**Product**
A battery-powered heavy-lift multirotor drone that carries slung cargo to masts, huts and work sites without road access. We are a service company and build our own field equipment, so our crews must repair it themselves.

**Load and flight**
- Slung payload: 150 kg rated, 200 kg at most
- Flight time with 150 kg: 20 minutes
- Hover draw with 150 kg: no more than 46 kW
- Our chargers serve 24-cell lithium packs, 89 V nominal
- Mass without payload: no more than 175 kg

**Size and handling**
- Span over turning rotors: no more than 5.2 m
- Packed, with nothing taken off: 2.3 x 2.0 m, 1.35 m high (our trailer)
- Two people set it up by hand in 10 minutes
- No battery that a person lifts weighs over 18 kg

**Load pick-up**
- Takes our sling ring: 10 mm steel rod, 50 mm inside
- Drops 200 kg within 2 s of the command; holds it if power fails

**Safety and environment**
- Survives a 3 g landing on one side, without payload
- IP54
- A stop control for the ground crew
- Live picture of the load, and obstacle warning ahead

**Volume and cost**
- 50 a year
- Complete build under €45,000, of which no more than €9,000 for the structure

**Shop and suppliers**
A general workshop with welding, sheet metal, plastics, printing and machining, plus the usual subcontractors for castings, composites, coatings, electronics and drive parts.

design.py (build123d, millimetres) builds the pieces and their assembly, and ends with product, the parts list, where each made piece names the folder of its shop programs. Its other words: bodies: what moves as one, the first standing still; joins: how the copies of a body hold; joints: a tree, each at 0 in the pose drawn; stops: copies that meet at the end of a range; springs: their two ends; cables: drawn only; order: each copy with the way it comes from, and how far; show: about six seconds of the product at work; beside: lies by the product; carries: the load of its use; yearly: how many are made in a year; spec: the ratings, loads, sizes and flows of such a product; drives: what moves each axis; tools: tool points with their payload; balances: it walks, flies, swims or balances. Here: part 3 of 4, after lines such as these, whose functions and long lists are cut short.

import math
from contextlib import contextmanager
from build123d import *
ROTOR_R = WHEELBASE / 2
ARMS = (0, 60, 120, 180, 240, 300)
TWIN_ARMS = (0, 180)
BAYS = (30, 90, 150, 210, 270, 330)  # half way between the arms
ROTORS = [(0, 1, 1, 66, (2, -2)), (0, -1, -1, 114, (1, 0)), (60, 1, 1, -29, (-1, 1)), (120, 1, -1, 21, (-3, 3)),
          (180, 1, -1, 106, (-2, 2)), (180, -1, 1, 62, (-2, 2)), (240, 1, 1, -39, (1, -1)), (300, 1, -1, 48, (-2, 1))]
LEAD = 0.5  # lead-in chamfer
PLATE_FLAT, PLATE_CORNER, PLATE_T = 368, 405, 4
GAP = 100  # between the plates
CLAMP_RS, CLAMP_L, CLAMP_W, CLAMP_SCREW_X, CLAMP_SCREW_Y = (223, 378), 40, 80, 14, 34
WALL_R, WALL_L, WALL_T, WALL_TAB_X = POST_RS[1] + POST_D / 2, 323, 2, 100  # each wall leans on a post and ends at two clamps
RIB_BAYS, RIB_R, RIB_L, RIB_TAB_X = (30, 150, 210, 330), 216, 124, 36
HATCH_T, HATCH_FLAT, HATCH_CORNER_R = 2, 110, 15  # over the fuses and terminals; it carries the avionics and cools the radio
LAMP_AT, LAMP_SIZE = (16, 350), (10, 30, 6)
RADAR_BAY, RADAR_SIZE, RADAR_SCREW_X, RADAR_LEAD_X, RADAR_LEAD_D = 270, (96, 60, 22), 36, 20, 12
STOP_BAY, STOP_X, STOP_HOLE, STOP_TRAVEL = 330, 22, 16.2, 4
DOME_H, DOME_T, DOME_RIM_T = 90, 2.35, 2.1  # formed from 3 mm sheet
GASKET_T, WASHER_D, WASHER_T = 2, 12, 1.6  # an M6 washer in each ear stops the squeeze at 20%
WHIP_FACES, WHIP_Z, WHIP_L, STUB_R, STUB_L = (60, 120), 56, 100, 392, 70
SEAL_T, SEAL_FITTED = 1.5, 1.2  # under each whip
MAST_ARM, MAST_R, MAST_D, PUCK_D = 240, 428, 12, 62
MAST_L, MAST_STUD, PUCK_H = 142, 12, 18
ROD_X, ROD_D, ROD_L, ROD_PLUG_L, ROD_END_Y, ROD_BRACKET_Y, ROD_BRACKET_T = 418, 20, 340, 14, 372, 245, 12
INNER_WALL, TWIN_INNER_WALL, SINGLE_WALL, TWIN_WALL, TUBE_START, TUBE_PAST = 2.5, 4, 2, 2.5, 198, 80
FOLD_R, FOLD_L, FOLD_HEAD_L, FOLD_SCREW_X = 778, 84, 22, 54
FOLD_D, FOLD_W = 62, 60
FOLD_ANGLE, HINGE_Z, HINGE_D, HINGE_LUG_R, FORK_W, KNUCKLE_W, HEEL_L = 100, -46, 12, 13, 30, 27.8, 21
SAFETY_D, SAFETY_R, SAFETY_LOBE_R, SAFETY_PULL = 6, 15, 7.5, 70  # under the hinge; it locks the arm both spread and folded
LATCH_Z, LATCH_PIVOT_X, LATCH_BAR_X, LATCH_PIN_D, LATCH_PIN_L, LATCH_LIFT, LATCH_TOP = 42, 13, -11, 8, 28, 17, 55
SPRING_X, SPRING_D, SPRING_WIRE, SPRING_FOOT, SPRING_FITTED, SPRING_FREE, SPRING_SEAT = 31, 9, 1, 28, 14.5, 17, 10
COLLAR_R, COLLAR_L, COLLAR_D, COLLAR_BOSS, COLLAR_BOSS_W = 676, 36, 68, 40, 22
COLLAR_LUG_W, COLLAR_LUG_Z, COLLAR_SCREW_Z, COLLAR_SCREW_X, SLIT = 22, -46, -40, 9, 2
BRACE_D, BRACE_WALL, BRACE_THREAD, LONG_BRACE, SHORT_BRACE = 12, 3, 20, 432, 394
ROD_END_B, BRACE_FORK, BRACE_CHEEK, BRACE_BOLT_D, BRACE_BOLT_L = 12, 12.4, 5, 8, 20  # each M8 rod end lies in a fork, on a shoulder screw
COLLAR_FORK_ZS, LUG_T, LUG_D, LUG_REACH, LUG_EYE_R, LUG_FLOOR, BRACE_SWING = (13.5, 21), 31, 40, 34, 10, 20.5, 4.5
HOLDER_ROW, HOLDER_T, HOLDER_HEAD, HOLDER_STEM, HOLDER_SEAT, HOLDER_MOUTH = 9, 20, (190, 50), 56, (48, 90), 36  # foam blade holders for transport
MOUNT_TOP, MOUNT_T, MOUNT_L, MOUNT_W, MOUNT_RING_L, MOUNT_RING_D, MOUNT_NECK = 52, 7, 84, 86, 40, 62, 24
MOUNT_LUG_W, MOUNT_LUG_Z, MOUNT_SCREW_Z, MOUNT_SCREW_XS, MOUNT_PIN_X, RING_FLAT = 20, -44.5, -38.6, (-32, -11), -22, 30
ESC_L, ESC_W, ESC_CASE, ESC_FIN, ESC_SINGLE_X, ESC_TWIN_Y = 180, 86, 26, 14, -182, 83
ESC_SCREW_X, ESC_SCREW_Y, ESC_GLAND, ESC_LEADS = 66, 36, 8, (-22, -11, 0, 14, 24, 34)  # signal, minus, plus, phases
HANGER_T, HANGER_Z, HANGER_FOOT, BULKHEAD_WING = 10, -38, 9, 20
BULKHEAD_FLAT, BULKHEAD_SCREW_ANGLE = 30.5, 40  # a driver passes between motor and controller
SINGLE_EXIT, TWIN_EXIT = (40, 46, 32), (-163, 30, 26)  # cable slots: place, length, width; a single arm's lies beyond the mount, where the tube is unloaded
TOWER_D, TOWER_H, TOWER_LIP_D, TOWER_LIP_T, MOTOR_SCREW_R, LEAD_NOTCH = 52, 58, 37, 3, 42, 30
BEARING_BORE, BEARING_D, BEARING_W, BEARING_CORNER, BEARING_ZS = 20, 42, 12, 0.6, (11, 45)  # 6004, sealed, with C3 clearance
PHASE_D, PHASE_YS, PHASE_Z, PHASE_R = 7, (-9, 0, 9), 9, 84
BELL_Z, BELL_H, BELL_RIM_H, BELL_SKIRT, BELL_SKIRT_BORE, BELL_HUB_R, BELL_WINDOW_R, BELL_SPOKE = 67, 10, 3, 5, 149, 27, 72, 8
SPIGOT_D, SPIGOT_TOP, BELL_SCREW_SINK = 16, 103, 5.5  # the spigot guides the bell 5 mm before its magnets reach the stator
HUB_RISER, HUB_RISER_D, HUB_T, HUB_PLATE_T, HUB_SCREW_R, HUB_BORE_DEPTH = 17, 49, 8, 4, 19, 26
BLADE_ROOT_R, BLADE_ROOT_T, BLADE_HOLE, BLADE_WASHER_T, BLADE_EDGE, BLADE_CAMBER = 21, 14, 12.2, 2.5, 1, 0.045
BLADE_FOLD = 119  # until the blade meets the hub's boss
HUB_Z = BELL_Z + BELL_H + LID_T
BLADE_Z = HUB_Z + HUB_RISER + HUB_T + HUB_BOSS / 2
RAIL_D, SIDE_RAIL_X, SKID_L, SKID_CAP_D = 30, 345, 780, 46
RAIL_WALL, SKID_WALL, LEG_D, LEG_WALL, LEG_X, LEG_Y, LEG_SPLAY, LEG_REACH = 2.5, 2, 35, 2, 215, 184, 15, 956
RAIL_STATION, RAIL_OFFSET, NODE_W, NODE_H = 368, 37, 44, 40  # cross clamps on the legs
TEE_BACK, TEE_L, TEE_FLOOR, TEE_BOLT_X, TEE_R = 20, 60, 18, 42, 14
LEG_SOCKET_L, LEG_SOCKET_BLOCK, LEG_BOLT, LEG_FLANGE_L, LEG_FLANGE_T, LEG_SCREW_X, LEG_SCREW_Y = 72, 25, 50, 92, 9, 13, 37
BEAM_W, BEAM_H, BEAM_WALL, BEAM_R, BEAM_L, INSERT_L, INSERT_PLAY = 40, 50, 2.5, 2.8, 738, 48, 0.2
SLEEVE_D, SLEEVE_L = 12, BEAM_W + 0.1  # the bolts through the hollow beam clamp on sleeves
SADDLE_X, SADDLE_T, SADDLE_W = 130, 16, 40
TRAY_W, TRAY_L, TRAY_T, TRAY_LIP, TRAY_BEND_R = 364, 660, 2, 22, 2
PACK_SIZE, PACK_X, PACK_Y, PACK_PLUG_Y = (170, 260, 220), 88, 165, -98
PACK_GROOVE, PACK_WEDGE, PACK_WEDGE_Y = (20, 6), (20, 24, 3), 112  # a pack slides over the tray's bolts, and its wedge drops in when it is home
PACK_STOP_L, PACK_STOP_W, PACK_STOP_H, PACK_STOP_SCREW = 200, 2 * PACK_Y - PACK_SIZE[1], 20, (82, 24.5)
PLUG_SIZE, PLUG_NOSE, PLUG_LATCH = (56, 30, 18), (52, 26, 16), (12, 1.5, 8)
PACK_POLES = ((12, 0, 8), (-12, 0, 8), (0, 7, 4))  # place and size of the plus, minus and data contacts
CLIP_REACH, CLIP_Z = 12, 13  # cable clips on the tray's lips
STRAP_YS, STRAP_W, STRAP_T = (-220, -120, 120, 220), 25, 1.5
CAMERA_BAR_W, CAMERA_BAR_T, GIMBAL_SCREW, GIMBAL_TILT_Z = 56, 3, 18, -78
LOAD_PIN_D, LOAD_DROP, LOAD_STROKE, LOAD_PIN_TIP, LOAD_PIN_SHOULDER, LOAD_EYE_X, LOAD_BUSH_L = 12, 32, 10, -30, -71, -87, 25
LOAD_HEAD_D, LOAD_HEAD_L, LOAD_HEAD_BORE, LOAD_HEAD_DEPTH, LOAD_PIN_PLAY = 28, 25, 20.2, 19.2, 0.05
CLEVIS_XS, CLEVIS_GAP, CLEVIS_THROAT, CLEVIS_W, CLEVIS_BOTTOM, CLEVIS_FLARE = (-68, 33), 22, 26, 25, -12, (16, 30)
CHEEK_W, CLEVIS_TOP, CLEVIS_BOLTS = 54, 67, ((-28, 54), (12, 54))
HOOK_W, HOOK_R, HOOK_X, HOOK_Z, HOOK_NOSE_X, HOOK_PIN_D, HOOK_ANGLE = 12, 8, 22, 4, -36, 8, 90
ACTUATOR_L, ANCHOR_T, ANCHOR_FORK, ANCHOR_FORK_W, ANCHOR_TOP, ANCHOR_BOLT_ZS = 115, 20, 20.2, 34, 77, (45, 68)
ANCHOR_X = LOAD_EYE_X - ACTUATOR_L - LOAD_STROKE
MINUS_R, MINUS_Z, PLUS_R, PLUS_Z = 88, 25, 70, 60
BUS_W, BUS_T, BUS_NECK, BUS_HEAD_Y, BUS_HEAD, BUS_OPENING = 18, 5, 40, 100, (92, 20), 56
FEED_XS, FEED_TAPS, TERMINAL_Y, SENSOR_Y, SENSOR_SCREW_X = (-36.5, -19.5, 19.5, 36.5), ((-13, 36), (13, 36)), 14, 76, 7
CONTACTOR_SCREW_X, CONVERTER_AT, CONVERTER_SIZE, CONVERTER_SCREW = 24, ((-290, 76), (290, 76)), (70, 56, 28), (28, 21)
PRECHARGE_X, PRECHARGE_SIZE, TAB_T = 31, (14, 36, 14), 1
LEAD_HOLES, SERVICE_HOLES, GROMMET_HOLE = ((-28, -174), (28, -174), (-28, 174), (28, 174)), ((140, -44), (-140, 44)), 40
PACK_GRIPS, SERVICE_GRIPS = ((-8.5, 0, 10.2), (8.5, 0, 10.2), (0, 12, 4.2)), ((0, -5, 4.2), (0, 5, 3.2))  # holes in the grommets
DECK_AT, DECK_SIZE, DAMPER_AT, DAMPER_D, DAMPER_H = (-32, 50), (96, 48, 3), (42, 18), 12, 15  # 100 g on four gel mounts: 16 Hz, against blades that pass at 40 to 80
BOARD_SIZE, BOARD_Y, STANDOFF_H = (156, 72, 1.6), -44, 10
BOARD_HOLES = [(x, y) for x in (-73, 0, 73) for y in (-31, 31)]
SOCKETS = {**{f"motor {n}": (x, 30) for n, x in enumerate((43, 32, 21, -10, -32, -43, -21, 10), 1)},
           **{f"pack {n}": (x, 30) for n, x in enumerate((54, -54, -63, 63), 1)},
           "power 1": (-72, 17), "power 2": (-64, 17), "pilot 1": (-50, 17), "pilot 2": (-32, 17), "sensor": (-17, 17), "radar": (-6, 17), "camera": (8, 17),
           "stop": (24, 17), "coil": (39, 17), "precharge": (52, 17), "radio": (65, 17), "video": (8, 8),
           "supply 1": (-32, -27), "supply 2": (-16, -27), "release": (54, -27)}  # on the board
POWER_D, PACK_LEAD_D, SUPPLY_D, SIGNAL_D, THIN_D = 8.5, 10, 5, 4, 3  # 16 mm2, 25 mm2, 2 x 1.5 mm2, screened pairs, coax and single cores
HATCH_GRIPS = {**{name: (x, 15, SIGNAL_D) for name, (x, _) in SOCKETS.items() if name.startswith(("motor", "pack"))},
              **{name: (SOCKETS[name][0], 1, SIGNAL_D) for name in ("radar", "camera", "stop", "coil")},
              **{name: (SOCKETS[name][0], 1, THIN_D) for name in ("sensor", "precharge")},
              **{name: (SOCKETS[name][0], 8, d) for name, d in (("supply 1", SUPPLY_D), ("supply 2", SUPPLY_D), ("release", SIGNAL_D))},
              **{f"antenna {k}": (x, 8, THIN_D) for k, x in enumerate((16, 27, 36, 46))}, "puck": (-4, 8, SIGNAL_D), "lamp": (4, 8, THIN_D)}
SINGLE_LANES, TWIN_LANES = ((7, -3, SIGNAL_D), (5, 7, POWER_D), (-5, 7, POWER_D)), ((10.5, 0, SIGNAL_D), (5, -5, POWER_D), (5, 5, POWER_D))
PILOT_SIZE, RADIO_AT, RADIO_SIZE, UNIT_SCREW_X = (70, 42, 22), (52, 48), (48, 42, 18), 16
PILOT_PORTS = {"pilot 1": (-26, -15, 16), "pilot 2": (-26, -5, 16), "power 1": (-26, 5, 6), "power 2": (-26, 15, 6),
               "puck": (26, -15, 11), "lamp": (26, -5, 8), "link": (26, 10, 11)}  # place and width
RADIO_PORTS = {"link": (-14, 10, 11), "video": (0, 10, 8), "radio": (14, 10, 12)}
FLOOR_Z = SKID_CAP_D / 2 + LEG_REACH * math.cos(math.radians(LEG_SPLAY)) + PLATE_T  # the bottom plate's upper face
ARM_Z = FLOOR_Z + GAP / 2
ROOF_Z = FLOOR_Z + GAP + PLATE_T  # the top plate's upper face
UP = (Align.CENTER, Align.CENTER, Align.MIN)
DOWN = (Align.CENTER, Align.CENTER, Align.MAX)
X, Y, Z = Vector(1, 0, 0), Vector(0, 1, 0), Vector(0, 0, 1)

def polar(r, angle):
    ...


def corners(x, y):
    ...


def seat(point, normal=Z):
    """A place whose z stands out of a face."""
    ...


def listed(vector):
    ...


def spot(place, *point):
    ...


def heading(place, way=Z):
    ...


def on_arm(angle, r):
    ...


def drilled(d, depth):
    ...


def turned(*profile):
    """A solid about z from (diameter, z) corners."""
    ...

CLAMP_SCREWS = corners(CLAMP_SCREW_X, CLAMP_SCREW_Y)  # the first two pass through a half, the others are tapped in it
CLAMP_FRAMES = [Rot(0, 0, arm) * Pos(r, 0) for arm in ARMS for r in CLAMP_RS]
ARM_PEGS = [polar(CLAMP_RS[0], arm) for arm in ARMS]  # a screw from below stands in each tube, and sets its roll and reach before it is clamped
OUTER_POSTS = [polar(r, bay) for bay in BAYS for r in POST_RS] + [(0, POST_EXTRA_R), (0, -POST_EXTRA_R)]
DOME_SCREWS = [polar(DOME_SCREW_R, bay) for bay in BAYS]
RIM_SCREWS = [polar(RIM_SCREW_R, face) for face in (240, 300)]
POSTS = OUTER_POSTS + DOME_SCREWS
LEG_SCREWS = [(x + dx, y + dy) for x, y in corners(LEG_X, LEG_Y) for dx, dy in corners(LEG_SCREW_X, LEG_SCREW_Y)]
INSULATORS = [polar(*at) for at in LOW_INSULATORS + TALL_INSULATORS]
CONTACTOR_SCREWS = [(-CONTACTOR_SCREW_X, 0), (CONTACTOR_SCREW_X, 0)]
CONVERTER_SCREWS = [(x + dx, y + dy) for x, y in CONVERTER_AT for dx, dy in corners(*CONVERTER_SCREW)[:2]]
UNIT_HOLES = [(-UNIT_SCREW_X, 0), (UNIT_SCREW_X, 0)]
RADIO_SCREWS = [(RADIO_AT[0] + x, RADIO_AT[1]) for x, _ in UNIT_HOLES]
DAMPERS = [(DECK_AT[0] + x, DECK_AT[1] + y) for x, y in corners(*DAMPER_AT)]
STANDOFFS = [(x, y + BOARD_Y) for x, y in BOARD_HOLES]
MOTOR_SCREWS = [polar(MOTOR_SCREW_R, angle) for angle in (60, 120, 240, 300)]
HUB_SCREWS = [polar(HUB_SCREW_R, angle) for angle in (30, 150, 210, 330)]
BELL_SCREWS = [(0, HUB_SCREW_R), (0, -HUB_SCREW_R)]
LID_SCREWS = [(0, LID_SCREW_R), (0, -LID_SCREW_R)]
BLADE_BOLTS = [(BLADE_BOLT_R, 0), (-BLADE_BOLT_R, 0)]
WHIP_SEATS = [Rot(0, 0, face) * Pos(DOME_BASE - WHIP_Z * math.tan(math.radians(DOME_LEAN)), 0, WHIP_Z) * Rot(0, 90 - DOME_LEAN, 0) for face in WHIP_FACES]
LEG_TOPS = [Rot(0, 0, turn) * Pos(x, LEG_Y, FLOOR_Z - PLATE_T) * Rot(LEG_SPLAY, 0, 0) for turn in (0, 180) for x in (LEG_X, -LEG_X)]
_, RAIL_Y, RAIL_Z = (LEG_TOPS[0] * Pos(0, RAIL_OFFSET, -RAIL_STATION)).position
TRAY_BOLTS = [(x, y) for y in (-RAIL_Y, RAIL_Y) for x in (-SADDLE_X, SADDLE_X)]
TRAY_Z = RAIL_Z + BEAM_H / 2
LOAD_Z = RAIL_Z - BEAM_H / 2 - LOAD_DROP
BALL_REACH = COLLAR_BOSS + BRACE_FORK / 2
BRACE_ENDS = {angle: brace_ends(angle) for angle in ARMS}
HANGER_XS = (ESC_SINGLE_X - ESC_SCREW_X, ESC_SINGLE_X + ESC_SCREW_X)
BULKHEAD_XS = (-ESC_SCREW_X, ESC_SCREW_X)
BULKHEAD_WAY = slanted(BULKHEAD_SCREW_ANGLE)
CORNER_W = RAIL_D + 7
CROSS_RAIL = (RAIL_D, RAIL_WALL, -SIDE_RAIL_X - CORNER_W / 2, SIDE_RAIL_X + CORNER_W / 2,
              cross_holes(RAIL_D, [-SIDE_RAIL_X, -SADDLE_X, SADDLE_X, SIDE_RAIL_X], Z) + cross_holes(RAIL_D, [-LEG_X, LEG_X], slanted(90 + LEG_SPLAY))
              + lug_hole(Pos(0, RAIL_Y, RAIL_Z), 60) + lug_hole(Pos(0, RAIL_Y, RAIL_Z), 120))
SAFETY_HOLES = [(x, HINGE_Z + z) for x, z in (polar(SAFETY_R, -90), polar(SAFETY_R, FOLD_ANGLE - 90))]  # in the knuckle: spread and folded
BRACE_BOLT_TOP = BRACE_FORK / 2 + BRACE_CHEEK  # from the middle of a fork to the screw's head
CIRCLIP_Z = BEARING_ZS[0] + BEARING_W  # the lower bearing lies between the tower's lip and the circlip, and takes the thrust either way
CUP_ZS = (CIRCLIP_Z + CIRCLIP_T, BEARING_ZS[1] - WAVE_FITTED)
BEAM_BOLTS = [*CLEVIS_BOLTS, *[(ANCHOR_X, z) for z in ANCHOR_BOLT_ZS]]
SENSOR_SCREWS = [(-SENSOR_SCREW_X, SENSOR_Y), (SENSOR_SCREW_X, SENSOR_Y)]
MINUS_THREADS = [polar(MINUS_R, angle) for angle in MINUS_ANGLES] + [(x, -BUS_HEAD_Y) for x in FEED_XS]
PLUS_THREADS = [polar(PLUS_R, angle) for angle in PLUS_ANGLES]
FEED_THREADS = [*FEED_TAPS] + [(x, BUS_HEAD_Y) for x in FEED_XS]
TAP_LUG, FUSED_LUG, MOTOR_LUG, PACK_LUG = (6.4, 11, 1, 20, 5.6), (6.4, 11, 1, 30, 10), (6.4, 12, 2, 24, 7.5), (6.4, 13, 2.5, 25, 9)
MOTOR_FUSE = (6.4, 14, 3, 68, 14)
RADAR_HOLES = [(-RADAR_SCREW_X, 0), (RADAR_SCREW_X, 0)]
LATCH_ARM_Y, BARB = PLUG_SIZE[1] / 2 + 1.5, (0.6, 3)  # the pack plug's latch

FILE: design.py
def make_pack():
    width, length, height = PACK_SIZE
    wedge_w, wedge_l, wedge_h = PACK_WEDGE
    arm_w, arm_t, arm_l = PLUG_LATCH
    with BuildPart() as p:
        Box(*PACK_SIZE, align=UP)
        fillet(p.edges().filter_by(Axis.Y).group_by(Axis.Z)[-1], 8)
        chamfer(p.edges().group_by(Axis.Z)[0].sort_by(Axis.Y)[0], 3)
        with GridLocations(2 * (SADDLE_X - PACK_X), 0, 2, 1):
            Box(PACK_GROOVE[0], length, PACK_GROOVE[1], align=UP, mode=Mode.SUBTRACT)
        for z, k in ((0, 1), (-wedge_h, 0.25)):  # the wedge is steep only at its outer end
            with BuildSketch(Plane.XY.offset(z)):
                with Locations((0, PACK_WEDGE_Y + wedge_l / 2)):
                    Rectangle(wedge_w * (1 + k) / 2, k * wedge_l, align=(Align.CENTER, Align.MAX))
        loft()
        with BuildSketch(Plane.XY.offset(height - 50)):  # handle
            with Locations((0, length / 2)):
                RectangleRounded(120, 70, 16)
                RectangleRounded(96, 50, 8, mode=Mode.SUBTRACT)
            Rectangle(width, length, mode=Mode.SUBTRACT)
        extrude(amount=16)
        with BuildSketch(Plane.XY.offset(height)):  # socket
            with Locations((0, PACK_PLUG_Y)):
                RectangleRounded(*PLUG_NOSE[:2], 6)
        extrude(amount=-PLUG_NOSE[2], mode=Mode.SUBTRACT)
        for x, y, d in PACK_POLES:
            with Locations((x, PACK_PLUG_Y + y, height - PLUG_NOSE[2])):
                Cylinder(d / 2, PLUG_NOSE[2] - 4, align=UP)
        with Locations((0, PACK_PLUG_Y + LATCH_ARM_Y + arm_t / 2, height - arm_l - 1)):  # pocket and undercut for the latch
            Box(arm_w + 0.4, arm_t + 0.2, arm_l + 1, align=UP, mode=Mode.SUBTRACT)
            Box(arm_w + 0.4, arm_t + 2 * BARB[0] + 0.4, BARB[1] + 1.05, align=UP, mode=Mode.SUBTRACT)
            with Locations((0, -arm_t, 0)):
                Box(arm_w + 0.4, arm_t, arm_l + 1, align=UP, mode=Mode.SUBTRACT)
    return p.part


def make_pack_plug():
    """Its contacts lie deep in the insulating nose, and the latch keys it."""
    (arm_w, arm_t, arm_l), top, outer = PLUG_LATCH, PLUG_SIZE[2], LATCH_ARM_Y + PLUG_LATCH[1]
    with BuildPart() as p:
        with BuildSketch():
            RectangleRounded(*PLUG_SIZE[:2], 8)
        extrude(amount=top)
        with BuildSketch():
            RectangleRounded(PLUG_NOSE[0] - 0.4, PLUG_NOSE[1] - 0.4, 6)
        extrude(amount=0.5 - PLUG_NOSE[2])
        chamfer(p.edges().group_by(Axis.Z)[0], 1)
        with BuildSketch(Plane.YZ):
            Polygon((0, top), (0, top - 3), (LATCH_ARM_Y, top - 3), (LATCH_ARM_Y, -arm_l), (outer - LEAD, -arm_l),
                    (outer + BARB[0], BARB[1] - arm_l), (outer, BARB[1] - arm_l), (outer, top), align=None)
        extrude(amount=arm_w / 2, both=True)
        for x, y, d in PACK_POLES:
            with Locations((x, y, -3)):
                drilled(d + 0.1, PLUG_NOSE[2])
    return p.part


def make_strap():
    width, height = 2 * PACK_X + PACK_SIZE[0], PACK_SIZE[2] + TRAY_T
    with BuildPart() as p:
        for grow, mode in ((STRAP_T, Mode.ADD), (0, Mode.SUBTRACT)):
            with BuildSketch(Plane.XZ) as s:
                with Locations((0, height / 2)):
                    Rectangle(width + 2 * grow, height + 2 * grow)
                fillet(s.vertices().group_by(Axis.Y)[-1], 8 + grow)
            extrude(amount=STRAP_W / 2, both=True, mode=mode)
        with Locations((120, 0, height + STRAP_T)):  # cam buckle
            Box(36, STRAP_W + 6, 9, align=UP)
    return p.part


def make_gimbal_base():
    with BuildPart() as p:
        add(turned((0, 0), (62, 0), (62, -10), (54, -12), (54, -28), (20, -28), (20, -20), (0, -20)))
        with Locations(*corners(GIMBAL_SCREW, GIMBAL_SCREW)):
            drilled(4, 7)
    return p.part


def make_gimbal_yoke():
    with BuildPart() as p:
        add(turned((0, -20.1), (19.9, -20.1), (19.9, -28.1), (52, -28.1), (52, -40), (0, -40)))
        with BuildSketch(Plane.YZ):
            with Locations((0, GIMBAL_TILT_Z)):
                Circle(17)
                Rectangle(28, -GIMBAL_TILT_Z - 32, align=(Align.CENTER, Align.MIN))
        extrude(amount=38, both=True)
        with Locations((0, 0, -40)):
            Box(52.2, 60, 80, align=DOWN, mode=Mode.SUBTRACT)
        with Locations(Location((0, 0, GIMBAL_TILT_Z), (0, 90, 0))):
            Cylinder(6, 64.2, mode=Mode.SUBTRACT)
    return p.part


def make_gimbal_camera():
    with BuildPart() as p:
        with Locations(Rot(0, 90, 0)):
            Cylinder(29, 52)
            fillet(p.edges().filter_by(GeomType.CIRCLE), 10)
            Cylinder(5.95, 64)
        with Locations(seat((0, -32, 0), -Y)):
            Cylinder(14, 12, align=DOWN)
            drilled(22, 1.5)
    return p.part


def make_actuator_housing():
    with BuildPart() as p:
        with BuildSketch(Plane.XY.offset(14)):
            with Locations((-19, 0)):
                SlotCenterToCenter(38, 44)
        extrude(amount=30)
        fillet(p.edges().group_by(Axis.Z)[0] + p.edges().group_by(Axis.Z)[-1], 2.5)
        add(turned((20.3, 44), (33, 44), (33, ACTUATOR_L - 31), (36, ACTUATOR_L - 31), (36, ACTUATOR_L - 17), (20.3, ACTUATOR_L - 17)))
        with Locations((-38, 0, 44)):  # motor
            Cylinder(17, 58, align=UP)
        with Locations((-34, 0, 14)):  # gland
            Cylinder(5, 11, align=DOWN)
        with BuildSketch(Plane.XY.offset(14)):  # socket for a key, to draw the pin by hand
            with Locations((-19, 0)):
                RegularPolygon(3, 6, major_radius=False)
        extrude(amount=6, mode=Mode.SUBTRACT)
        Box(20, 20, 14, align=UP)
        with Locations(Rot(90, 0, 0)):
            Cylinder(10, 20)
            Cylinder(3.2, 20, mode=Mode.SUBTRACT)
    return p.part


def make_actuator_rod():
    with BuildPart() as p:
        add(turned((0, 44), (20, 44), (20, ACTUATOR_L + 8), (16, ACTUATOR_L + 10), (0, ACTUATOR_L + 10)))
        with Locations(Location((0, 0, ACTUATOR_L), (90, 0, 0))):
            Cylinder(3.2, 30, mode=Mode.SUBTRACT)
    return p.part


# Placing, in the order of assembly

PLACES, BODIES, STEPS = {}, {"frame": []}, [[]]
JOINS, JOINTS, STOPS, SPRINGS, DRIVES, CABLES = [], [], [], [], [], []
FLIP = Rot(180, 0, 0)


def copy(name, place, body="frame"):
    PLACES.setdefault(name, []).append(place)
    BODIES.setdefault(body, []).append(f"{name}-{len(PLACES[name])}")
    return BODIES[body][-1]


def put(copies, way, travel, **more):
    STEPS[-1].append({"put": copies, "from": listed(way), "travel": travel, **more})


def fit(name, places, travel, way=Z, body="frame"):
    """A copy at each place; each comes in along its own way."""
    copies, steps = [], {}
    for place in places:
        copies.append(copy(name, place, body))
        steps.setdefault(tuple(heading(place, way)), []).append(copies[-1])
    for direction, batch in steps.items():
        put(batch, direction, travel)
    return copies


def one(name, place, travel, way=Z, body="frame"):
    return fit(name, [place], travel, way, body)[0]


def screws(name, places, body="frame"):
    return fit(name, places, int(name.split("x")[-1]) + 2, Z, body)


def plate_screws(length, places):
    """M6 screws whose heads bear on the laminate through a washer."""
    fit("Washer M6", places, 4)
    screws(f"Screw M6x{length}", [place * Pos(0, 0, WASHER_T) for place in places])


def bolts(m, length, grip, places):
    screws(f"Screw M{m}x{length}", places)
    fit(f"Lock nut M{m}", [place * Pos(0, 0, -grip) * FLIP for place in places], length - grip + 2)


def on(place, points, z=0, turn=Location()):
    return [place * Pos(x, y, z) * turn for x, y in points]


def join(how, first, *others):
    JOINS.extend([other, first, how] for other in others)


def joint(name, kind, parent, place, axis, **more):
    JOINTS.append({"name": name, "type": kind, "on": parent, "moves": name, "at": listed(place.position), "axis": heading(place, axis), **more})


@contextmanager
def built_aside(name, way, travel, **more):
    STEPS.append([])
    yield
    steps = STEPS.pop()
    STEPS[-1].append({"group": name, "steps": steps})
    put(["@" + name], way, travel, **more)


def on_wall(bay):
    return Rot(0, 0, bay) * Location(Plane((WALL_R, 0, ARM_Z), x_dir=Y, z_dir=X))


FLOOR, UNDERSIDE, ROOF = Pos(0, 0, FLOOR_Z), Pos(0, 0, FLOOR_Z - PLATE_T), Pos(0, 0, ROOF_Z)
HATCH = ROOF * Pos(0, 0, WASHER_T + HATCH_T)
DECK = HATCH * Pos(*DECK_AT, DAMPER_H + DECK_SIZE[2])
BOARD, RADIO = HATCH * Pos(0, BOARD_Y, STANDOFF_H), HATCH * Pos(*RADIO_AT)
DOME = HATCH * Pos(0, 0, WASHER_T)
WHIPS = [DOME * place * Pos(0, 0, SEAL_FITTED) for place in WHIP_SEATS]
GIMBAL = Pos(0, -RAIL_Y, RAIL_Z - SADDLE_W / 2 - CAMERA_BAR_T)
ACTUATOR = Pos(ANCHOR_X, 0, LOAD_Z) * Rot(0, 90, 0) * Rot(0, 0, 180)
PACKS = [Rot(0, 0, turn) * Pos(x, PACK_Y, TRAY_Z + TRAY_T) for turn in (0, 180) for x in (PACK_X, -PACK_X)]
RODS = [Pos(ROD_X, ROD_PLUG_L - ROD_END_Y, RAIL_Z) * Rot(-90, 0, 0), Pos(-ROD_X, ROD_END_Y - ROD_L, RAIL_Z) * Rot(-90, 0, 0)]


def build_load_beam():
    beam, release = one("Load beam", Pos(0, 0, RAIL_Z), 0), Pos(0, 0, LOAD_Z)
    join("glue", beam, *fit("Beam sleeve", [release * seat((x, -SLEEVE_L / 2, z), Y) for x, z in BEAM_BOLTS], 45, -Z))
    clevis, pivot = one("Load clevis", release, 40, -Z), release * Pos(HOOK_X, 0, HOOK_Z)
    bolts(8, 65, CHEEK_W, [release * seat((x, CHEEK_W / 2, z), Y) for x, z in CLEVIS_BOLTS])
    join("press", clevis, one("Pin bush", release * seat(X * CLEVIS_XS[0], -X), LOAD_BUSH_L + 2))
    hook = one("Load hook", release, 30, -Z, "load hook")
    one("Hook pivot", pivot * seat(Y * -CLEVIS_W / 2, Y), 40)
    one("Washer M6", pivot * seat(Y * -CLEVIS_W / 2, -Y), 13)
    one("Lock nut M6", pivot * seat(Y * (-CLEVIS_W / 2 - WASHER_T), -Y), 13)
    with built_aside("release drive", -X, 50):
        actuator = [copy("Actuator housing", ACTUATOR), copy("Actuator rod", ACTUATOR * Pos(0, 0, LOAD_STROKE), "load release")]
        put(actuator, Z, 0)
        pin = one("Load pin", release * Rot(0, 90, 0), 25, Z, "load release")
        join("press", pin, one("Dowel 6x28", release * seat((LOAD_EYE_X, -LOAD_HEAD_D / 2, 0), Y), 30, Z, "load release"))
    anchor = release * Pos(ANCHOR_X, 0)
    one("Actuator anchor", anchor, 130, -X)
    bolts(8, 65, CHEEK_W, [anchor * seat((0, CHEEK_W / 2, z), Y) for z in ANCHOR_BOLT_ZS])
    bolts(6, 45, ANCHOR_FORK_W, [anchor * seat((0, ANCHOR_FORK_W / 2, 0), Y)])
    joint("load release", "slide", "frame", release, -X, range=[0, LOAD_STROKE])
    joint("load hook", "hinge", "frame", pivot, -Y, range=[0, HOOK_ANGLE], after={"load release": LOAD_STROKE}, holds_by=[hook, pin])
    STOPS.append({"joint": "load hook", "at": HOOK_ANGLE, "between": [hook, clevis]})
    DRIVES.append({"joint": "load release", "by": actuator, "rated": 1500, "peak": 1500, "speed": 6, "brake": True})
    return beam


def bolt_tee(place, d):
    bolts(5, 50 if d == RAIL_D else 55, d + 10, [place * Pos(0, 0, d / 2 + 5)])


def bolt_tee_socket(place, d):
    bolts(5, 45 if d == RAIL_D else 50, d + 7, [place * seat((TEE_BOLT_X, d / 2 + 3.5, 0), Y)])


def bolt_lug(angle, travel):
    lug = BRACE_ENDS[angle][1]
    one("Brace lug", lug, travel)
    bolts(5, 45, CORNER_W, [lug * seat((0, CORNER_W / 2, 0), Y)])


def build_lower_frame():
    """The rectangle of rails is bonded at its corners; legs and skids are only bolted, so that a bent one is changed."""
    beam, side_rails = build_load_beam(), {}
    for turn in TWIN_ARMS:
        side = Rot(0, 0, turn) * Pos(SIDE_RAIL_X, 0, RAIL_Z)
        insert = one("Beam insert", side, INSERT_L + 2, X)
        rail = side_rails[turn] = one("Side rail", side * Rot(0, 0, 90), 330, X)
        bolts(5, 60, BEAM_H, [side * Pos(0, 0, BEAM_H / 2)])
        bolt_lug(turn, 290)
        join("glue", beam, insert)
        join("glue", rail, insert, one("Antenna bracket", side * Pos(0, ROD_BRACKET_T / 2 - ROD_BRACKET_Y) * Rot(90, 0, 0), 70))
    for turn, legs, arms in ((0, LEG_TOPS[:2], (60, 120)), (180, LEG_TOPS[2:], (240, 300))):
        end, tees = Rot(0, 0, turn) * Pos(0, RAIL_Y, RAIL_Z), []
        with built_aside(f"frame end {turn}", heading(end, Y), 50):
            rail = one("Cross rail", end, 0)
            for side, leg, arm in zip((1, -1), legs, arms):
                node, corner = leg * Pos(0, 0, -RAIL_STATION), end * Pos(side * SIDE_RAIL_X, 0) * Rot(0, 0, -90)
                one("Tray saddle", end * Pos(side * SADDLE_X, 0), 250, X * side)
                one("Cross clamp", node, 180, X * side)
                bolts(5, 50, NODE_H, [node * Pos(0, RAIL_OFFSET, NODE_H / 2)])
                bolt_lug(arm, 90)
                tees.append((corner, one("Corner tee", corner, 45, Y * side), side_rails[turn if side > 0 else 180 - turn]))
                bolt_tee(corner, RAIL_D)
                join("press", rail, one("Rail plug", end * seat(X * side * CROSS_RAIL[3], X * side), 12))
                join("glue", rail, tees[-1][1])
        for corner, tee_copy, side_rail in tees:
            bolt_tee_socket(corner, RAIL_D)
            join("glue", side_rail, tee_copy)
        feet = [leg * Location(Plane((0, 0, -LEG_REACH), x_dir=Z, z_dir=Y)) for leg in legs]
        for leg, foot in zip(legs, feet):
            one("Leg", leg * Rot(0, 90, 0), 400, X)
            bolts(5, 55, NODE_W, [leg * seat((NODE_W / 2, 0, -RAIL_STATION), X)])
            one("Leg socket", leg, 60)
            bolts(5, 50, LEG_D + 7, [leg * seat((LEG_D / 2 + 3.5, 0, -LEG_BOLT), X)])
            one("Foot tee", foot, 50, -X)
            bolt_tee_socket(foot, LEG_D)
        skid = legs[0] * Pos(-LEG_X, 0, -LEG_REACH) * Rot(-90, 0, 0)
        skid_copy = one("Skid", skid, 650, X)
        for foot in feet:
            bolt_tee(foot, LEG_D)
        join("press", skid_copy, *fit("Skid cap", [skid * seat(X * side * SKID_L / 2, X * side) for side in (1, -1)], 40))


def build_tray_and_camera():
    with built_aside("tray", Z, 20):
        tray = one("Battery tray", Pos(0, 0, TRAY_Z), 0)
        one("Pack stop", Pos(0, 0, TRAY_Z + TRAY_T), 25)
        bolts(4, 10, 2 * TRAY_T, on(Pos(0, 0, TRAY_Z), corners(*PACK_STOP_SCREW), 2 * TRAY_T))
    join("glue", tray, *fit("Cable clip", [Rot(0, 0, turn) * Pos(TRAY_W / 2, SERVICE_HOLES[0][1] + SERVICE_GRIPS[0][1], TRAY_Z + CLIP_Z) for turn in (0, 180)], 10, X))
    with built_aside("camera", -Z, 20):
        gimbal = [copy("Gimbal base", GIMBAL), copy("Gimbal yoke", GIMBAL, "camera pan"), copy("Gimbal camera", GIMBAL * Pos(0, 0, GIMBAL_TILT_Z), "camera tilt")]
        put(gimbal, Z, 0)
        one("Camera bar", GIMBAL, 10)
        screws("Button screw M4x8", on(GIMBAL, corners(GIMBAL_SCREW, GIMBAL_SCREW), CAMERA_BAR_T))
    grip, heads = (BEAM_H + SADDLE_W) / 2 + TRAY_T, on(Pos(0, 0, TRAY_Z), TRAY_BOLTS, TRAY_T)
    bolts(5, 60, grip + CAMERA_BAR_T, heads[:2])
    bolts(5, 55, grip, heads[2:])
    joint("camera pan", "hinge", "frame", GIMBAL, Z)
    joint("camera tilt", "hinge", "camera pan", GIMBAL * Pos(0, 0, GIMBAL_TILT_Z), -X, range=[-90, 30])
    DRIVES.extend({"joint": name, "by": by, "rated": 0.2, "peak": 0.4, "speed": 90} for name, by in (("camera pan", gimbal[:2]), ("camera tilt", gimbal[1:])))
    fit("Rod antenna", RODS, 240)
    fit("Thumb screw", [Rot(0, 0, turn) * seat((ROD_X + ROD_D / 2 + 10, -ROD_BRACKET_Y, RAIL_Z), X) for turn in TWIN_ARMS], 12)


def on_busbar(points, z, ways):
    return [FLOOR * Pos(*point, z + BUS_T) * Rot(0, 0, way) for point, way in zip(points, ways)]


MINUS_LUGS, PLUS_LUGS = (on_busbar(points, z, [rotor[0] for rotor in ROTORS]) for points, z in ((MINUS_THREADS, MINUS_Z), (PLUS_THREADS, PLUS_Z)))
MINUS_FEEDS, PLUS_FEEDS = on_busbar(MINUS_THREADS[-4:], MINUS_Z, [-90] * 4), on_busbar(FEED_THREADS[-4:], PLUS_Z, [90] * 4)
MINUS_TAPS, PLUS_TAPS = on_busbar(INSULATORS[1::-1], MINUS_Z, (180, 0)), on_busbar(FEED_TAPS, PLUS_Z, (180, 0))  # a pair for each converter


def terminals(name, lug, places, length=10):
    fit(name, places, 10)
    screws(f"Screw M6x{length}", [place * Pos(0, 0, lug[2]) for place in places])

def build_floor():
    plate = one("Bottom plate", UNDERSIDE, 0)
    join("snap", plate, *fit("Pack grommet", [UNDERSIDE * Pos(x, y) * Rot(0, 0, 0 if y > 0 else 180) for x, y in LEAD_HOLES], 10),
         *fit("Service grommet", [UNDERSIDE * Pos(*at) * Rot(0, 0, 180 * k) for k, at in enumerate(SERVICE_HOLES)], 10))
    one("Contactor", FLOOR, 10)
    screws("Screw M5x12", on(UNDERSIDE, CONTACTOR_SCREWS, 0, FLIP))
    fit("Low insulator", on(FLOOR, INSULATORS[:3]), 10)
    fit("Tall insulator", on(FLOOR, INSULATORS[3:]), 10)
    plate_screws(12, on(UNDERSIDE, INSULATORS, 0, FLIP))
    one("Minus busbar", FLOOR * Pos(0, 0, MINUS_Z), 50)
    screws("Screw M6x12", on(FLOOR, INSULATORS[2:3], MINUS_Z + BUS_T))
    terminals("Converter lug", TAP_LUG, MINUS_TAPS, 12)
    terminals("Motor lug", MOTOR_LUG, MINUS_LUGS)
    terminals("Pack lug", PACK_LUG, MINUS_FEEDS)
    one("Plus busbar", FLOOR * Pos(0, 0, PLUS_Z), 10)
    one("Feed busbar", FLOOR * Pos(0, 0, PLUS_Z), 10)
    screws("Screw M6x12", on(FLOOR, INSULATORS[3:], PLUS_Z + BUS_T))
    one("Precharge module", FLOOR * Pos(0, 0, PLUS_Z + BUS_T), 10)
    screws("Screw M8x16", on(FLOOR, [(0, TERMINAL_Y), (0, -TERMINAL_Y)], PLUS_Z + BUS_T + TAB_T))
    terminals("Fused lug", FUSED_LUG, PLUS_TAPS)
    terminals("Motor fuse", MOTOR_FUSE, PLUS_LUGS)
    terminals("Pack lug", PACK_LUG, PLUS_FEEDS)
    one("Current sensor", FLOOR * Pos(0, SENSOR_Y, PLUS_Z + BUS_T), 10)
    screws("Screw M3x12", on(FLOOR, SENSOR_SCREWS, PLUS_Z + BUS_T + 7))
    fit("Converter", on(FLOOR, CONVERTER_AT), 10)
    screws("Screw M4x10", on(UNDERSIDE, CONVERTER_SCREWS, 0, FLIP))
    fit("Post", on(FLOOR, POSTS), 10)
    screws("Button screw M5x16", on(UNDERSIDE, POSTS, 0, FLIP))
    lower = fit("Root clamp", [Pos(0, 0, ARM_Z) * frame * FLIP for frame in CLAMP_FRAMES], 10, -Z)
    plate_screws(16, clamp_screws(FLIP, CLAMP_SCREWS[2:]))
    plate_screws(35, on(UNDERSIDE, ARM_PEGS, 0, FLIP))
    return plate, lower


def clamp_screws(side, points, z=GAP / 2 + PLATE_T):
    return [place for frame in CLAMP_FRAMES for place in on(Pos(0, 0, ARM_Z) * frame * side, points, z)]


def side_screws(place, half_width, body="frame", way=Y):
    screws("Button screw M5x8", [place * seat(way * side * half_width, way * side) for side in (1, -1)], body)


def pinch_screws(place, xs, width, z, body="frame"):
    screws("Screw M5x20", [place * seat((x, width / 2, z), Y) for x in xs], body)


def build_collar(name, place, tube_copy, travel):
    join("glue", tube_copy, one(name, place, travel, X * (1 if Vector(heading(place, X)).dot(place.position) > 0 else -1)))
    if name == "Brace collar":
        screws("Button screw M5x8", [place * seat(Y * -RING_FLAT, -Y)])
    pinch_screws(place, (-COLLAR_SCREW_X, COLLAR_SCREW_X), COLLAR_LUG_W, COLLAR_SCREW_Z)


def across(angle, r, way=1):
    """A place on an arm's axis whose z points outward (1) or inward (-1), with y up."""
    return on_arm(angle, r) * Location(Plane((0, 0, 0), x_dir=Y * way, z_dir=X * way))


MAST_FOOT = on_arm(MAST_ARM, MAST_R) * Pos(0, 0, COLLAR_BOSS)


def build_inner_arm(angle):
    fold, cover_r = on_arm(angle, FOLD_R), CLAMP_RS[1] + CLAMP_L / 2
    with built_aside(f"inner arm {angle}", Z, 80):
        tube_copy = one("Twin inner tube" if angle in TWIN_ARMS else "Inner tube", fold, 0)
        join("glue", tube_copy, one("Mast cover" if angle == MAST_ARM else "Corner cover", across(angle, cover_r), cover_r - TUBE_START + 5, -Z))
        join("press", tube_copy, one("Twin tube bung" if angle in TWIN_ARMS else "Single tube bung", across(angle, TUBE_START, -1), 10))
        if angle == MAST_ARM:
            build_collar("Mast collar", on_arm(angle, MAST_R) * Rot(90, 0, 0), tube_copy, 370)
        build_collar("Brace collar", BRACE_ENDS[angle][0], tube_copy, 120)
        root = one("Fold root", fold, 80, X)
        side_screws(fold * Pos(-FOLD_SCREW_X, 0), FOLD_W / 2)
        join("glue", root, tube_copy, one("Fold liner", across(angle, FOLD_R), 12))
        bar = one("Dowel 8x28", fold * seat((LATCH_BAR_X, -LATCH_PIN_L / 2, LATCH_Z), Y), 32)
    join("press", root, bar)
    return tube_copy, root, bar


def build_brace(angle):
    """Its foot goes into the lug's fork, and its top swings into the collar's."""
    collar, lug = BRACE_ENDS[angle]
    eyes = (collar * seat(Y * BALL_REACH, Y), lug * Pos(LUG_REACH, 0))
    top, foot = (eye.position for eye in eyes)
    name, length = ("Long brace", LONG_BRACE) if angle in TWIN_ARMS else ("Short brace", SHORT_BRACE)
    middle, axis = seat((top + foot) / 2, top - foot), Vector(heading(collar, Y))
    swing = {"at": listed(foot), "axis": listed(axis), "angle": math.copysign(BRACE_SWING, -axis.cross(top - foot).Z)}
    with built_aside(f"brace {angle}", heading(lug, X), 30, turn=swing):
        one(name, middle, 0)
        fit("Thin nut M8", [middle * turn * Pos(0, 0, length / 2) for turn in (Location(), FLIP)], 6)
        for eye, way in zip(eyes, (top - foot, foot - top)):
            one("Rod end", Location(Plane(eye.position, x_dir=Vector(heading(eye)).cross(way), z_dir=way)), 25)
    fit("Brace bolt", [eye * Pos(0, 0, BRACE_BOLT_TOP - BRACE_BOLT_L) for eye in eyes], BRACE_BOLT_L + 13)


def build_walls(plate):
    panels = fit("Rib", [on_arm(bay, RIB_R) * Pos(0, WALL_T / 2) * Rot(90, 0, 0) for bay in RIB_BAYS], 110, Y)
    panels += fit("Side wall", [on_wall(bay) for bay in BAYS if bay not in (RADAR_BAY, STOP_BAY)], 110, Y)
    with built_aside("nose wall", Z, 110):
        wall = on_wall(RADAR_BAY)
        panels.append(one("Radar wall", wall, 0))
        one("Radar", wall * Pos(0, 0, WALL_T), 12)
        screws("Button screw M4x8", on(wall, RADAR_HOLES, 0, FLIP))
    with built_aside("stop wall", Z, 110):
        wall = on_wall(STOP_BAY)
        button = wall * Pos(STOP_X, 0, WALL_T)
        panels.append(one("Switch wall", wall, 0))
        stop = [copy("Stop button", button), copy("Stop button head", button, "stop button")]
        put(stop, heading(button), 32)
        one("Stop button nut", wall * Pos(STOP_X, 0) * FLIP, 30)
    join("glue", plate, *panels)
    joint("stop button", "slide", "frame", button, -Z, range=[0, STOP_TRAVEL], holds_by=stop)


def gasket(place):
    one("Dome gasket", place, 70)
    fit("Washer M6", on(place, DOME_SCREWS), 5)


def build_roof():
    with built_aside("roof", Z, 30):
        join("glue", one("Top plate", ROOF * Pos(0, 0, -PLATE_T), 0), one("Status lamp", ROOF * Pos(*LAMP_AT), 10))
        fit("Stub antenna", on(ROOF, [(STUB_R, 0), (-STUB_R, 0)]), 12)
        fit("Thin nut M6", on(ROOF, [(STUB_R, 0), (-STUB_R, 0)], -PLATE_T, FLIP), 8)
    plate_screws(16, clamp_screws(Location(), CLAMP_SCREWS[2:]))
    plate_screws(25, clamp_screws(Location(), [(0, 0)]))
    screws("Button screw M5x16", on(ROOF, OUTER_POSTS))
    gasket(ROOF)
    with built_aside("hatch", Z, 20):
        join("snap", one("Hatch", HATCH * Pos(0, 0, -HATCH_T), 0), one("Hatch grommet", HATCH, 10))
        one("Radio", RADIO, 10)
        screws("Screw M3x8", on(HATCH, RADIO_SCREWS, -HATCH_T, FLIP))
        fit("Standoff", on(HATCH, STANDOFFS), 10)
        screws("Screw M3x6", on(HATCH, STANDOFFS, -HATCH_T, FLIP))
        one("Distribution board", BOARD, 20)
        screws("Screw M3x6", on(BOARD, BOARD_HOLES, BOARD_SIZE[2]))
        fit("Damper", on(HATCH, DAMPERS), 12)
        fit("Lock nut M4", on(HATCH, DAMPERS, -HATCH_T, FLIP), 10)
        with built_aside("pilot", Z, 20):
            one("Avionics deck", DECK * Pos(0, 0, -DECK_SIZE[2]), 0)
            one("Flight controller", DECK, 10)
            screws("Screw M3x8", on(DECK, UNIT_HOLES, -DECK_SIZE[2], FLIP))
        screws("Button screw M4x8", on(DECK, corners(*DAMPER_AT)))
    gasket(HATCH)
    with built_aside("dome", Z, 60):
        one("Dome", DOME, 0)
        fit("Whip seal", [DOME * place for place in WHIP_SEATS], 5)
        fit("Whip antenna", WHIPS, 12)
        fit("Thin nut M6", [DOME * place * Pos(0, 0, -DOME_T) * FLIP for place in WHIP_SEATS], 10)
    screws("Button screw M5x20", on(DOME, DOME_SCREWS, DOME_RIM_T))
    screws("Button screw M3x6", on(DOME, RIM_SCREWS, DOME_RIM_T))
    one("Mast", MAST_FOOT, 15)
    one("Satellite puck", MAST_FOOT * Pos(0, 0, MAST_L), 15)


def motor_place(n):
    angle, side = ROTORS[n - 1][:2]
    return on_arm(angle, ROTOR_R) * (Location() if side > 0 else FLIP) * Pos(0, 0, MOUNT_TOP)


def bell_place(n):
    angle, side, _, hub_angle, _ = ROTORS[n - 1]
    return motor_place(n) * Rot(0, 0, side * (hub_angle - angle))


def controller_place(n):
    angle, side = ROTORS[n - 1][:2]
    if angle in TWIN_ARMS:
        return on_arm(angle, ROTOR_R) * Location(Plane((0, side * ESC_TWIN_Y, 0), x_dir=-X, z_dir=Y * side))
    return on_arm(angle, ROTOR_R) * Pos(ESC_SINGLE_X, 0, HANGER_Z) * FLIP


def fit_bearing(base, bell, z, arm, rotor, way):
    rings = [copy("Bearing outer ring", base * Pos(0, 0, z), arm), copy("Bearing inner ring", bell * Pos(0, 0, z), rotor)]
    put(rings, heading(base, way), TOWER_H - BEARING_ZS[0] + 2)
    return rings


def build_motor(n, arm):
    base, bell, rotor = motor_place(n), bell_place(n), f"rotor {n}"
    housing = one("Motor base", base, 0, Z, arm)
    stator = [copy("Stator core", base, arm), copy("Stator winding", base, arm)]
    put(stator, heading(base), 60)
    lower = fit_bearing(base, bell, BEARING_ZS[0], arm, rotor, Z)
    join("press", housing, lower[0])
    join("snap", housing, one("Circlip", base * Pos(0, 0, CIRCLIP_Z), 38, Z, arm))
    one("Spring cup", base, 36, Z, arm)
    one("Bearing spacer", bell, 38, Z, rotor)
    one("Wave washer", base * Pos(0, 0, CUP_ZS[1]), 18, Z, arm)
    with built_aside(f"shaft {n}", heading(base), 52):
        shaft = one("Motor shaft", bell, 0, Z, rotor)
        upper = fit_bearing(base, bell, BEARING_ZS[1], arm, rotor, -Z)
    join("press", shaft, lower[1], upper[1])
    end = bell * Pos(0, 0, BEARING_ZS[0]) * FLIP
    one("Large washer M8", end, 14, Z, rotor)
    join("glue", shaft, *screws("Button screw M8x16", [end * Pos(0, 0, 2)], rotor))
    with built_aside(f"bell {n}", heading(base), 90):
        top = one("Motor bell", bell, 0, Z, rotor)
        magnets = one("Magnet ring", bell, 10, -Z, rotor)
    screws("Screw M5x10", on(bell, BELL_SCREWS, BELL_Z + BELL_H - BELL_SCREW_SINK), rotor)
    one("Motor lid", bell * Pos(0, 0, BELL_Z + BELL_H), 30, Z, rotor)
    screws("Button screw M4x8", on(bell, LID_SCREWS, HUB_Z), rotor)
    join("glue", housing, stator[0])
    join("glue", top, magnets)
    joint(rotor, "hinge", arm, base, Z * ROTORS[n - 1][1] * ROTORS[n - 1][2])
    DRIVES.append({"joint": rotor, "by": [stator[0], magnets], "rated": 35, "peak": 70, "speed": 14400})


def build_propeller(n):
    _, side, hand, hub_angle, lags = ROTORS[n - 1]
    bell, rotor, plate_z = bell_place(n), f"rotor {n}", BLADE_Z + BLADE_ROOT_T / 2 + BLADE_WASHER_T
    with built_aside(f"propeller {n}", heading(bell), 30):
        one("Propeller hub", bell * Pos(0, 0, HUB_Z), 0, Z, rotor)
        washers = fit("Blade washer", on(bell, BLADE_BOLTS, HUB_Z + HUB_RISER + HUB_T), 5, Z, rotor)
        for k, lag in enumerate(lags):
            name = f"blade {n}{'ab'[k]}"
            place = Pos(spot(bell, *BLADE_BOLTS[k], BLADE_Z)) * Rot(0, 0, hub_angle + 180 * k + lag)
            blade_copy = one("Anticlockwise blade" if hand > 0 else "Clockwise blade", place, 20, Z * side, name)
            joint(name, "hinge", rotor, place, Z, range=sorted(hand * end - lag for end in (-BLADE_FOLD, BLADE_FOLD)), holds_by=[washers[k], blade_copy])
        fit("Blade washer", on(bell, BLADE_BOLTS, plate_z - BLADE_WASHER_T), 5, Z, rotor)
        one("Hub plate", bell * Pos(0, 0, plate_z), 5, Z, rotor)
        fit("Blade bolt", on(bell, BLADE_BOLTS, plate_z + HUB_PLATE_T - 30), 50, Z, rotor)
        fit("Lock nut M10", on(bell, BLADE_BOLTS, HUB_Z + HUB_RISER, FLIP), 18, Z, rotor)
    screws("Screw M6x65", on(bell, HUB_SCREWS, plate_z + HUB_PLATE_T), rotor)


def build_outer_arm(k, angle, root, bar):
    fold, tip, arm, latch, twin = on_arm(angle, FOLD_R), on_arm(angle, ROTOR_R), f"fold {k}", f"latch {k}", angle in TWIN_ARMS
    rotors = [n for n, rotor in enumerate(ROTORS, 1) if rotor[0] == angle]
    pivot = fold * Pos(LATCH_PIVOT_X, 0, LATCH_Z)
    joint(arm, "hinge", "frame", fold * Pos(0, 0, HINGE_Z), Y, range=[0, FOLD_ANGLE])
    hinge = JOINTS[-1]
    with built_aside(f"outer arm {angle}", heading(fold, X), 50):
        tube_copy = one("Twin tube" if twin else "Single tube", tip, 0, Z, arm)
        socket = one("Fold socket", fold, 80, -X, arm)
        side_screws(fold * Pos(FOLD_SCREW_X, 0), FOLD_W / 2, arm)
        join("glue", socket, tube_copy, one("Fold liner", across(angle, FOLD_R, -1), 12, Z, arm))
        join("press", socket, *fit("Hinge bush", [fold * seat((0, side * KNUCKLE_W / 2, HINGE_Z), Y * side) for side in (1, -1)], 14, Z, arm))
        carrier, flat, way = ("Pod bulkhead", BULKHEAD_FLAT, BULKHEAD_WAY) if twin else ("Controller hanger", RING_FLAT, Y)
        for x in BULKHEAD_XS[:1] if twin else HANGER_XS:
            join("glue", tube_copy, one(carrier, tip * Pos(x, 0), TUBE_PAST + HANGER_T - x, X, arm))
            side_screws(tip * Pos(x, 0), flat, arm, way)
        for n in rotors:
            mount = tip * Rot(0, 0 if ROTORS[n - 1][1] > 0 else 180, 0)
            with built_aside(f"motor {n}", heading(tip, X), 170):
                build_motor(n, arm)
                join("clamp", tube_copy, one("Motor mount", mount, 10, -Z, arm))
                screws("Screw M6x16", on(mount, MOTOR_SCREWS, MOUNT_TOP - MOUNT_T, FLIP), arm)
            screws("Button screw M5x8", [mount * seat((MOUNT_PIN_X, RING_FLAT, 0), Y)], arm)
            pinch_screws(mount, MOUNT_SCREW_XS, MOUNT_LUG_W, MOUNT_SCREW_Z, arm)
        slots = [tip * Pos(TWIN_EXIT[0], 0) * Rot(turn, 0, 0) for turn in (90, -90)] if twin else [tip * Pos(SINGLE_EXIT[0], 0) * FLIP]
        join("glue", tube_copy, *fit("Twin slot grommet" if twin else "Single slot grommet", slots, 15, Z, arm))
        if twin:  # only screwed, so that the motors slide off again
            one(carrier, tip * Pos(BULKHEAD_XS[1], 0), 30, X, arm)
            side_screws(tip * Pos(BULKHEAD_XS[1], 0), flat, arm, way)
        for n in rotors:
            one("Motor controller", controller_place(n), 10, Z, arm)
            screws("Screw M4x35", on(controller_place(n), corners(ESC_SCREW_X, ESC_SCREW_Y), ESC_CASE), arm)
        join("press", tube_copy, one("Twin tube plug" if twin else "Single tube plug", tip * seat(X * TUBE_PAST, X), 12, Z, arm))
    one("Hinge pin", fold * seat((0, -FOLD_W / 2, HINGE_Z), Y), 80)
    one("Lock nut M10", fold * seat((0, -FOLD_W / 2, HINGE_Z), -Y), 18)
    spring = one("Latch spring", fold * Pos(SPRING_X, 0, SPRING_FOOT), 10, Z, arm)
    lever = one("Latch", fold, 40, Z, latch)
    join("press", socket, one("Dowel 8x28", pivot * seat((0, -LATCH_PIN_L / 2, 0), Y), 32, Z, arm))
    safety = fold * Location(Plane((0, FOLD_W / 2, SAFETY_HOLES[0][1]), x_dir=X, z_dir=Y))
    one("Safety pin", safety, SAFETY_PULL, Z, f"safety pin {k}")
    joint(f"safety pin {k}", "slide", "frame", safety, Z, range=[0, SAFETY_PULL], comes_out=True)
    joint(latch, "hinge", arm, pivot, Y, range=[0, LATCH_LIFT])
    hinge.update(holds_by=[lever, bar], after={f"safety pin {k}": SAFETY_PULL, latch: LATCH_LIFT, **{f"rotor {n}": parked(n) for n in rotors}})
    STOPS.extend({"joint": name, "at": at, "between": between} for name, at, between in (
        (arm, 0, [socket, root]), (arm, FOLD_ANGLE, [socket, root]), (latch, 0, [lever, socket]), (latch, LATCH_LIFT, [lever, socket])))
    SPRINGS.append({"copy": spring, "from": [arm, listed(spot(fold, SPRING_X, 0, SPRING_FOOT))], "to": [latch, listed(spot(fold, SPRING_X, 0, SPRING_FOOT + SPRING_FITTED))]})
    for n in rotors:
        build_propeller(n)


def parked(n):
    """How far a rotor turns until its blades lie across the arm."""
    angle, _, hand, hub_angle, _ = ROTORS[n - 1]
    return hand * (angle + 90 - hub_angle) % 180


def stowed(n, k):
    """How far a blade of a parked rotor swings until it lies along the arm."""
    angle, _, hand, hub_angle, lags = ROTORS[n - 1]
    return (angle - hub_angle - hand * parked(n) - 180 * k) % 360 - 180 - lags[k]


def build_packs():
    packs = [copy("Battery pack", place) for place in PACKS]
    for pack, place in zip(packs, PACKS):
        STEPS[-1].append({"put": [pack], "path": [[0, 0, PACK_WEDGE[2] + 0.5], heading(place, Y * 340)]})
    for y in STRAP_YS:
        strap = copy("Strap", Pos(0, y, TRAY_Z))
        STEPS[-1].append({"put": [strap], "in_place": "threaded"})
        join("tie", strap, *(packs[:2] if y > 0 else packs[2:]))  # drawn tight by its cam buckle
    for pack, place in zip(packs, PACKS):
        join("snap", pack, one("Pack plug", place * Pos(0, PACK_PLUG_Y, PACK_SIZE[2]), 20))


def stack_holders():
    """The blade holders are off for flight, and lie between the skids."""
    holders = []
    for name, count, x in (("Blade holder", 4, -110), ("Twin blade holder", 2, 110)):
        stack = [one(name, Pos(x, 0, k * HOLDER_T), HOLDER_T) for k in range(count)]
        for under, over in zip(stack, stack[1:]):
            join("rests", under, over)
        holders += stack
    return holders


def build():
    build_lower_frame()
    build_tray_and_camera()
    with built_aside("body", Z, 30):
        plate, lower = build_floor()
        arms = [build_inner_arm(angle) for angle in ARMS]
        upper = fit("Root clamp", [Pos(0, 0, ARM_Z) * frame for frame in CLAMP_FRAMES], 30)
        for side in (Location(), FLIP):
            screws("Screw M6x65", clamp_screws(side, CLAMP_SCREWS[:2], GAP / 2))
    plate_screws(16, on(FLOOR, LEG_SCREWS))
    for k, (tube_copy, _, _) in enumerate(arms):
        join("clamp", tube_copy, *lower[2 * k:2 * k + 2], *upper[2 * k:2 * k + 2])
    for angle in ARMS:
        build_brace(angle)
    build_walls(plate)
    build_roof()
    for k, (angle, (_, root, bar)) in enumerate(zip(ARMS, arms), 1):
        build_outer_arm(k, angle, root, bar)
    build_packs()


build()
HOLDERS = stack_holders()


# Wiring
LOOM_Z = FLOOR_Z + 86  # the small leads run under the top plate
SLACK_R, INNER_SLACK, OUTER_SLACK = 8, (400, 730, 4), (830, 1310, 6)  # from, to, turns: 115 mm of slack, of which the fold takes at most 92
SERVICE_LOOP = (80, 40)  # under the hatch, so that it lifts clear with its leads on


def cable(d, finish, *runs, slack=()):
    """Each run is a body and corners on it; the corners are rounded to a radius of 3.3 diameters."""
    bodies = [run[0] for run in runs for _ in run[1:]]
    points = [Vector(point) for run in runs for point in run[1:]]
    ways = [(b - a).normalized() for a, b in zip(points, points[1:])]
    through = [(bodies[0], points[0], ways[0])]
    for body, point, before, after in zip(bodies[1:], points[1:], ways, ways[1:]):
        reach = 3.3 * d * math.tan(math.radians(before.get_angle(after)) / 2)
        for at, way in ((point - before * reach, before), (point + after * reach, after)):
            if (at - through[-1][1]).dot(way) > 0.5:
                through.append((body, at, way))
    if (points[-1] - through[-1][1]).dot(ways[-1]) < 0.5:
        through.pop()
    through.append((bodies[-1], points[-1], ways[-1]))
    fold = sum(body == bodies[0] for body, _, _ in through)
    through[fold:fold] = slack
    CABLES.append({"d": d, "finish": finish + " rubber", "through": [[body, listed(at), listed(way)] for body, at, way in through]})


def loose_turns(body, root, y, z, start, end, turns):
    """An arm's leads wind loosely along the inside of its tube."""
    def point(t):
        swell = math.sin(math.pi / 2 * min(t, turns - t, 0.75) / 0.75) ** 2
        dy, dz = polar(SLACK_R * swell, 360 * t)
        return spot(root, start + (end - start) * t / turns, y + dy, z + dz)

    return [(body, point(k / 4), (point(k / 4 + 0.001) - point(k / 4 - 0.001)).normalized()) for k in range(4 * turns + 1)]


def barrel(place, lug):
    return spot(place, lug[3], 0, lug[4] / 2 + 0.1)


def socket_top(name):
    height = {"supply": 11, "release": 11, "stop": 7, "coil": 7, "precharge": 7, "radio": 7}.get(name.split()[0], 4)
    return spot(BOARD, *SOCKETS[name], BOARD_SIZE[2] + height)


def pilot_port(name):
    return spot(DECK, *PILOT_PORTS[name][:2], 16)


def radio_port(name):
    return spot(RADIO, *RADIO_PORTS[name][:2], RADIO_SIZE[2] + 4)


def down_the_slot(start, name, rise, *onward):
    """From a socket under the dome, over and down through the hatch's grommet, and round a loop to the next corner."""
    x, y, _ = HATCH_GRIPS[name]
    under = Vector(x, y, LOOM_Z)
    way = (Vector(*tuple(onward[0])[:2], LOOM_Z) - under).normalized()
    back, aside = under - way * SERVICE_LOOP[0], Z.cross(way) * SERVICE_LOOP[1]
    return [start, start + Z * rise, (x, y, start.Z + rise), under, back, back + aside * math.copysign(1, -aside.dot(X * x)), *onward]


def from_board(name, *onward):
    return down_the_slot(socket_top(name), name, 18 if SOCKETS[name][1] < 0 else 14, *onward)


def wire_rotor(n):
    angle, side = ROTORS[n - 1][:2]
    body, root, tip, esc, motor = f"fold {ARMS.index(angle) + 1}", on_arm(angle, 0), on_arm(angle, ROTOR_R), controller_place(n), motor_place(n)
    twin = angle in TWIN_ARMS
    glands = [spot(esc, ESC_L / 2 + ESC_GLAND, y, ESC_CASE / 2) for y in ESC_LEADS]
    # where each lead turns out of the tube, and how far before its gland it turns in
    exits = ((-178, 38), (-170, 30), (-170, 30)) if twin else ((41, 125), (52, 136), (52, 136))
    lugs = (None, (MINUS_LUGS[n - 1], MOTOR_LUG), (PLUS_LUGS[n - 1], MOTOR_FUSE))
    for (y, z, d), (turn, lead), lug, gland in zip(TWIN_LANES if twin else SINGLE_LANES, exits, lugs, glands):
        y, z = side * y, side * z
        if lug:
            start = [barrel(*lug), barrel(lug[0] * Pos(11, 0), lug[1])]
        else:
            start = from_board(f"motor {n}", spot(root, 140, y, LOOM_Z - ARM_Z))
        cable(d, "black" if lug else "grey", ("frame", *start, spot(root, 185, y, z), spot(root, CLAMP_RS[1], y, z)),
              (body, spot(tip, -240, y, z), spot(tip, turn, y, z), gland + Vector(heading(esc, X)) * lead, gland),
              slack=loose_turns("frame", root, y, z, *INNER_SLACK) + loose_turns(body, root, y, z, *OUTER_SLACK))
    for k, gland in enumerate(glands[3:]):
        y = PHASE_YS[k] if twin else PHASE_YS[2 - k]
        end = [spot(motor, -PHASE_R - 42 + 8 * k, y, PHASE_Z), spot(motor, -PHASE_R, y, PHASE_Z)]
        if twin:
            loop = [gland + Vector(heading(esc, X)) * (40 - 8 * k)]
        else:
            loop = [gland + Vector(heading(esc, X)) * (40 - 8 * k), spot(tip, -44 - 8 * k, -52 - 4 * k, -4 - 6 * k), spot(tip, -126 + 8 * k, -44 - 8 * k, 12 - 6 * k)]
        cable(PHASE_D, "black", (body, gland, *loop, *end))


def wire_packs():
    for n, (place, k) in enumerate(zip(PACKS, (3, 0, 1, 2)), 1):
        plus, minus, data = (spot(place, x, PACK_PLUG_Y + y, PACK_SIZE[2] + PLUG_SIZE[2]) for x, y, _ in PACK_POLES)
        for start, lug, colour in ((plus, PLUS_FEEDS[k], "red"), (minus, MINUS_FEEDS[k], "black")):
            end = barrel(lug, PACK_LUG)
            hole_y = math.copysign(LEAD_HOLES[2][1], end.Y)
            level = start.Z + (35 if start.Y * hole_y > 0 else 47)
            cable(PACK_LEAD_D, colour, ("frame", start, (start.X, start.Y, level), (end.X, hole_y, level), (end.X, hole_y, end.Z), end))
        x, y = math.copysign(LEAD_HOLES[3][0], data.X), math.copysign(LEAD_HOLES[3][1] + PACK_GRIPS[2][1], data.Y)
        cable(SIGNAL_D, "grey", ("frame", *from_board(f"pack {n}", (x, y / 2, LOOM_Z), (x, y, LOOM_Z)), (x, y, data.Z + 16), data + Z * 16, data))


def bay(angle, x, y, z=LOOM_Z - ARM_Z):
    return spot(on_arm(angle, 0), x, y, z)


def under_the_body(k, dy):
    """Through a service grommet and down beside the tray."""
    (x, y), side = SERVICE_HOLES[k], 1 - 2 * k
    return [(x, y + dy, LOOM_Z), (x, y + dy, FLOOR_Z - 50), (side * (TRAY_W / 2 + CLIP_REACH), y + dy, FLOOR_Z - 100)]
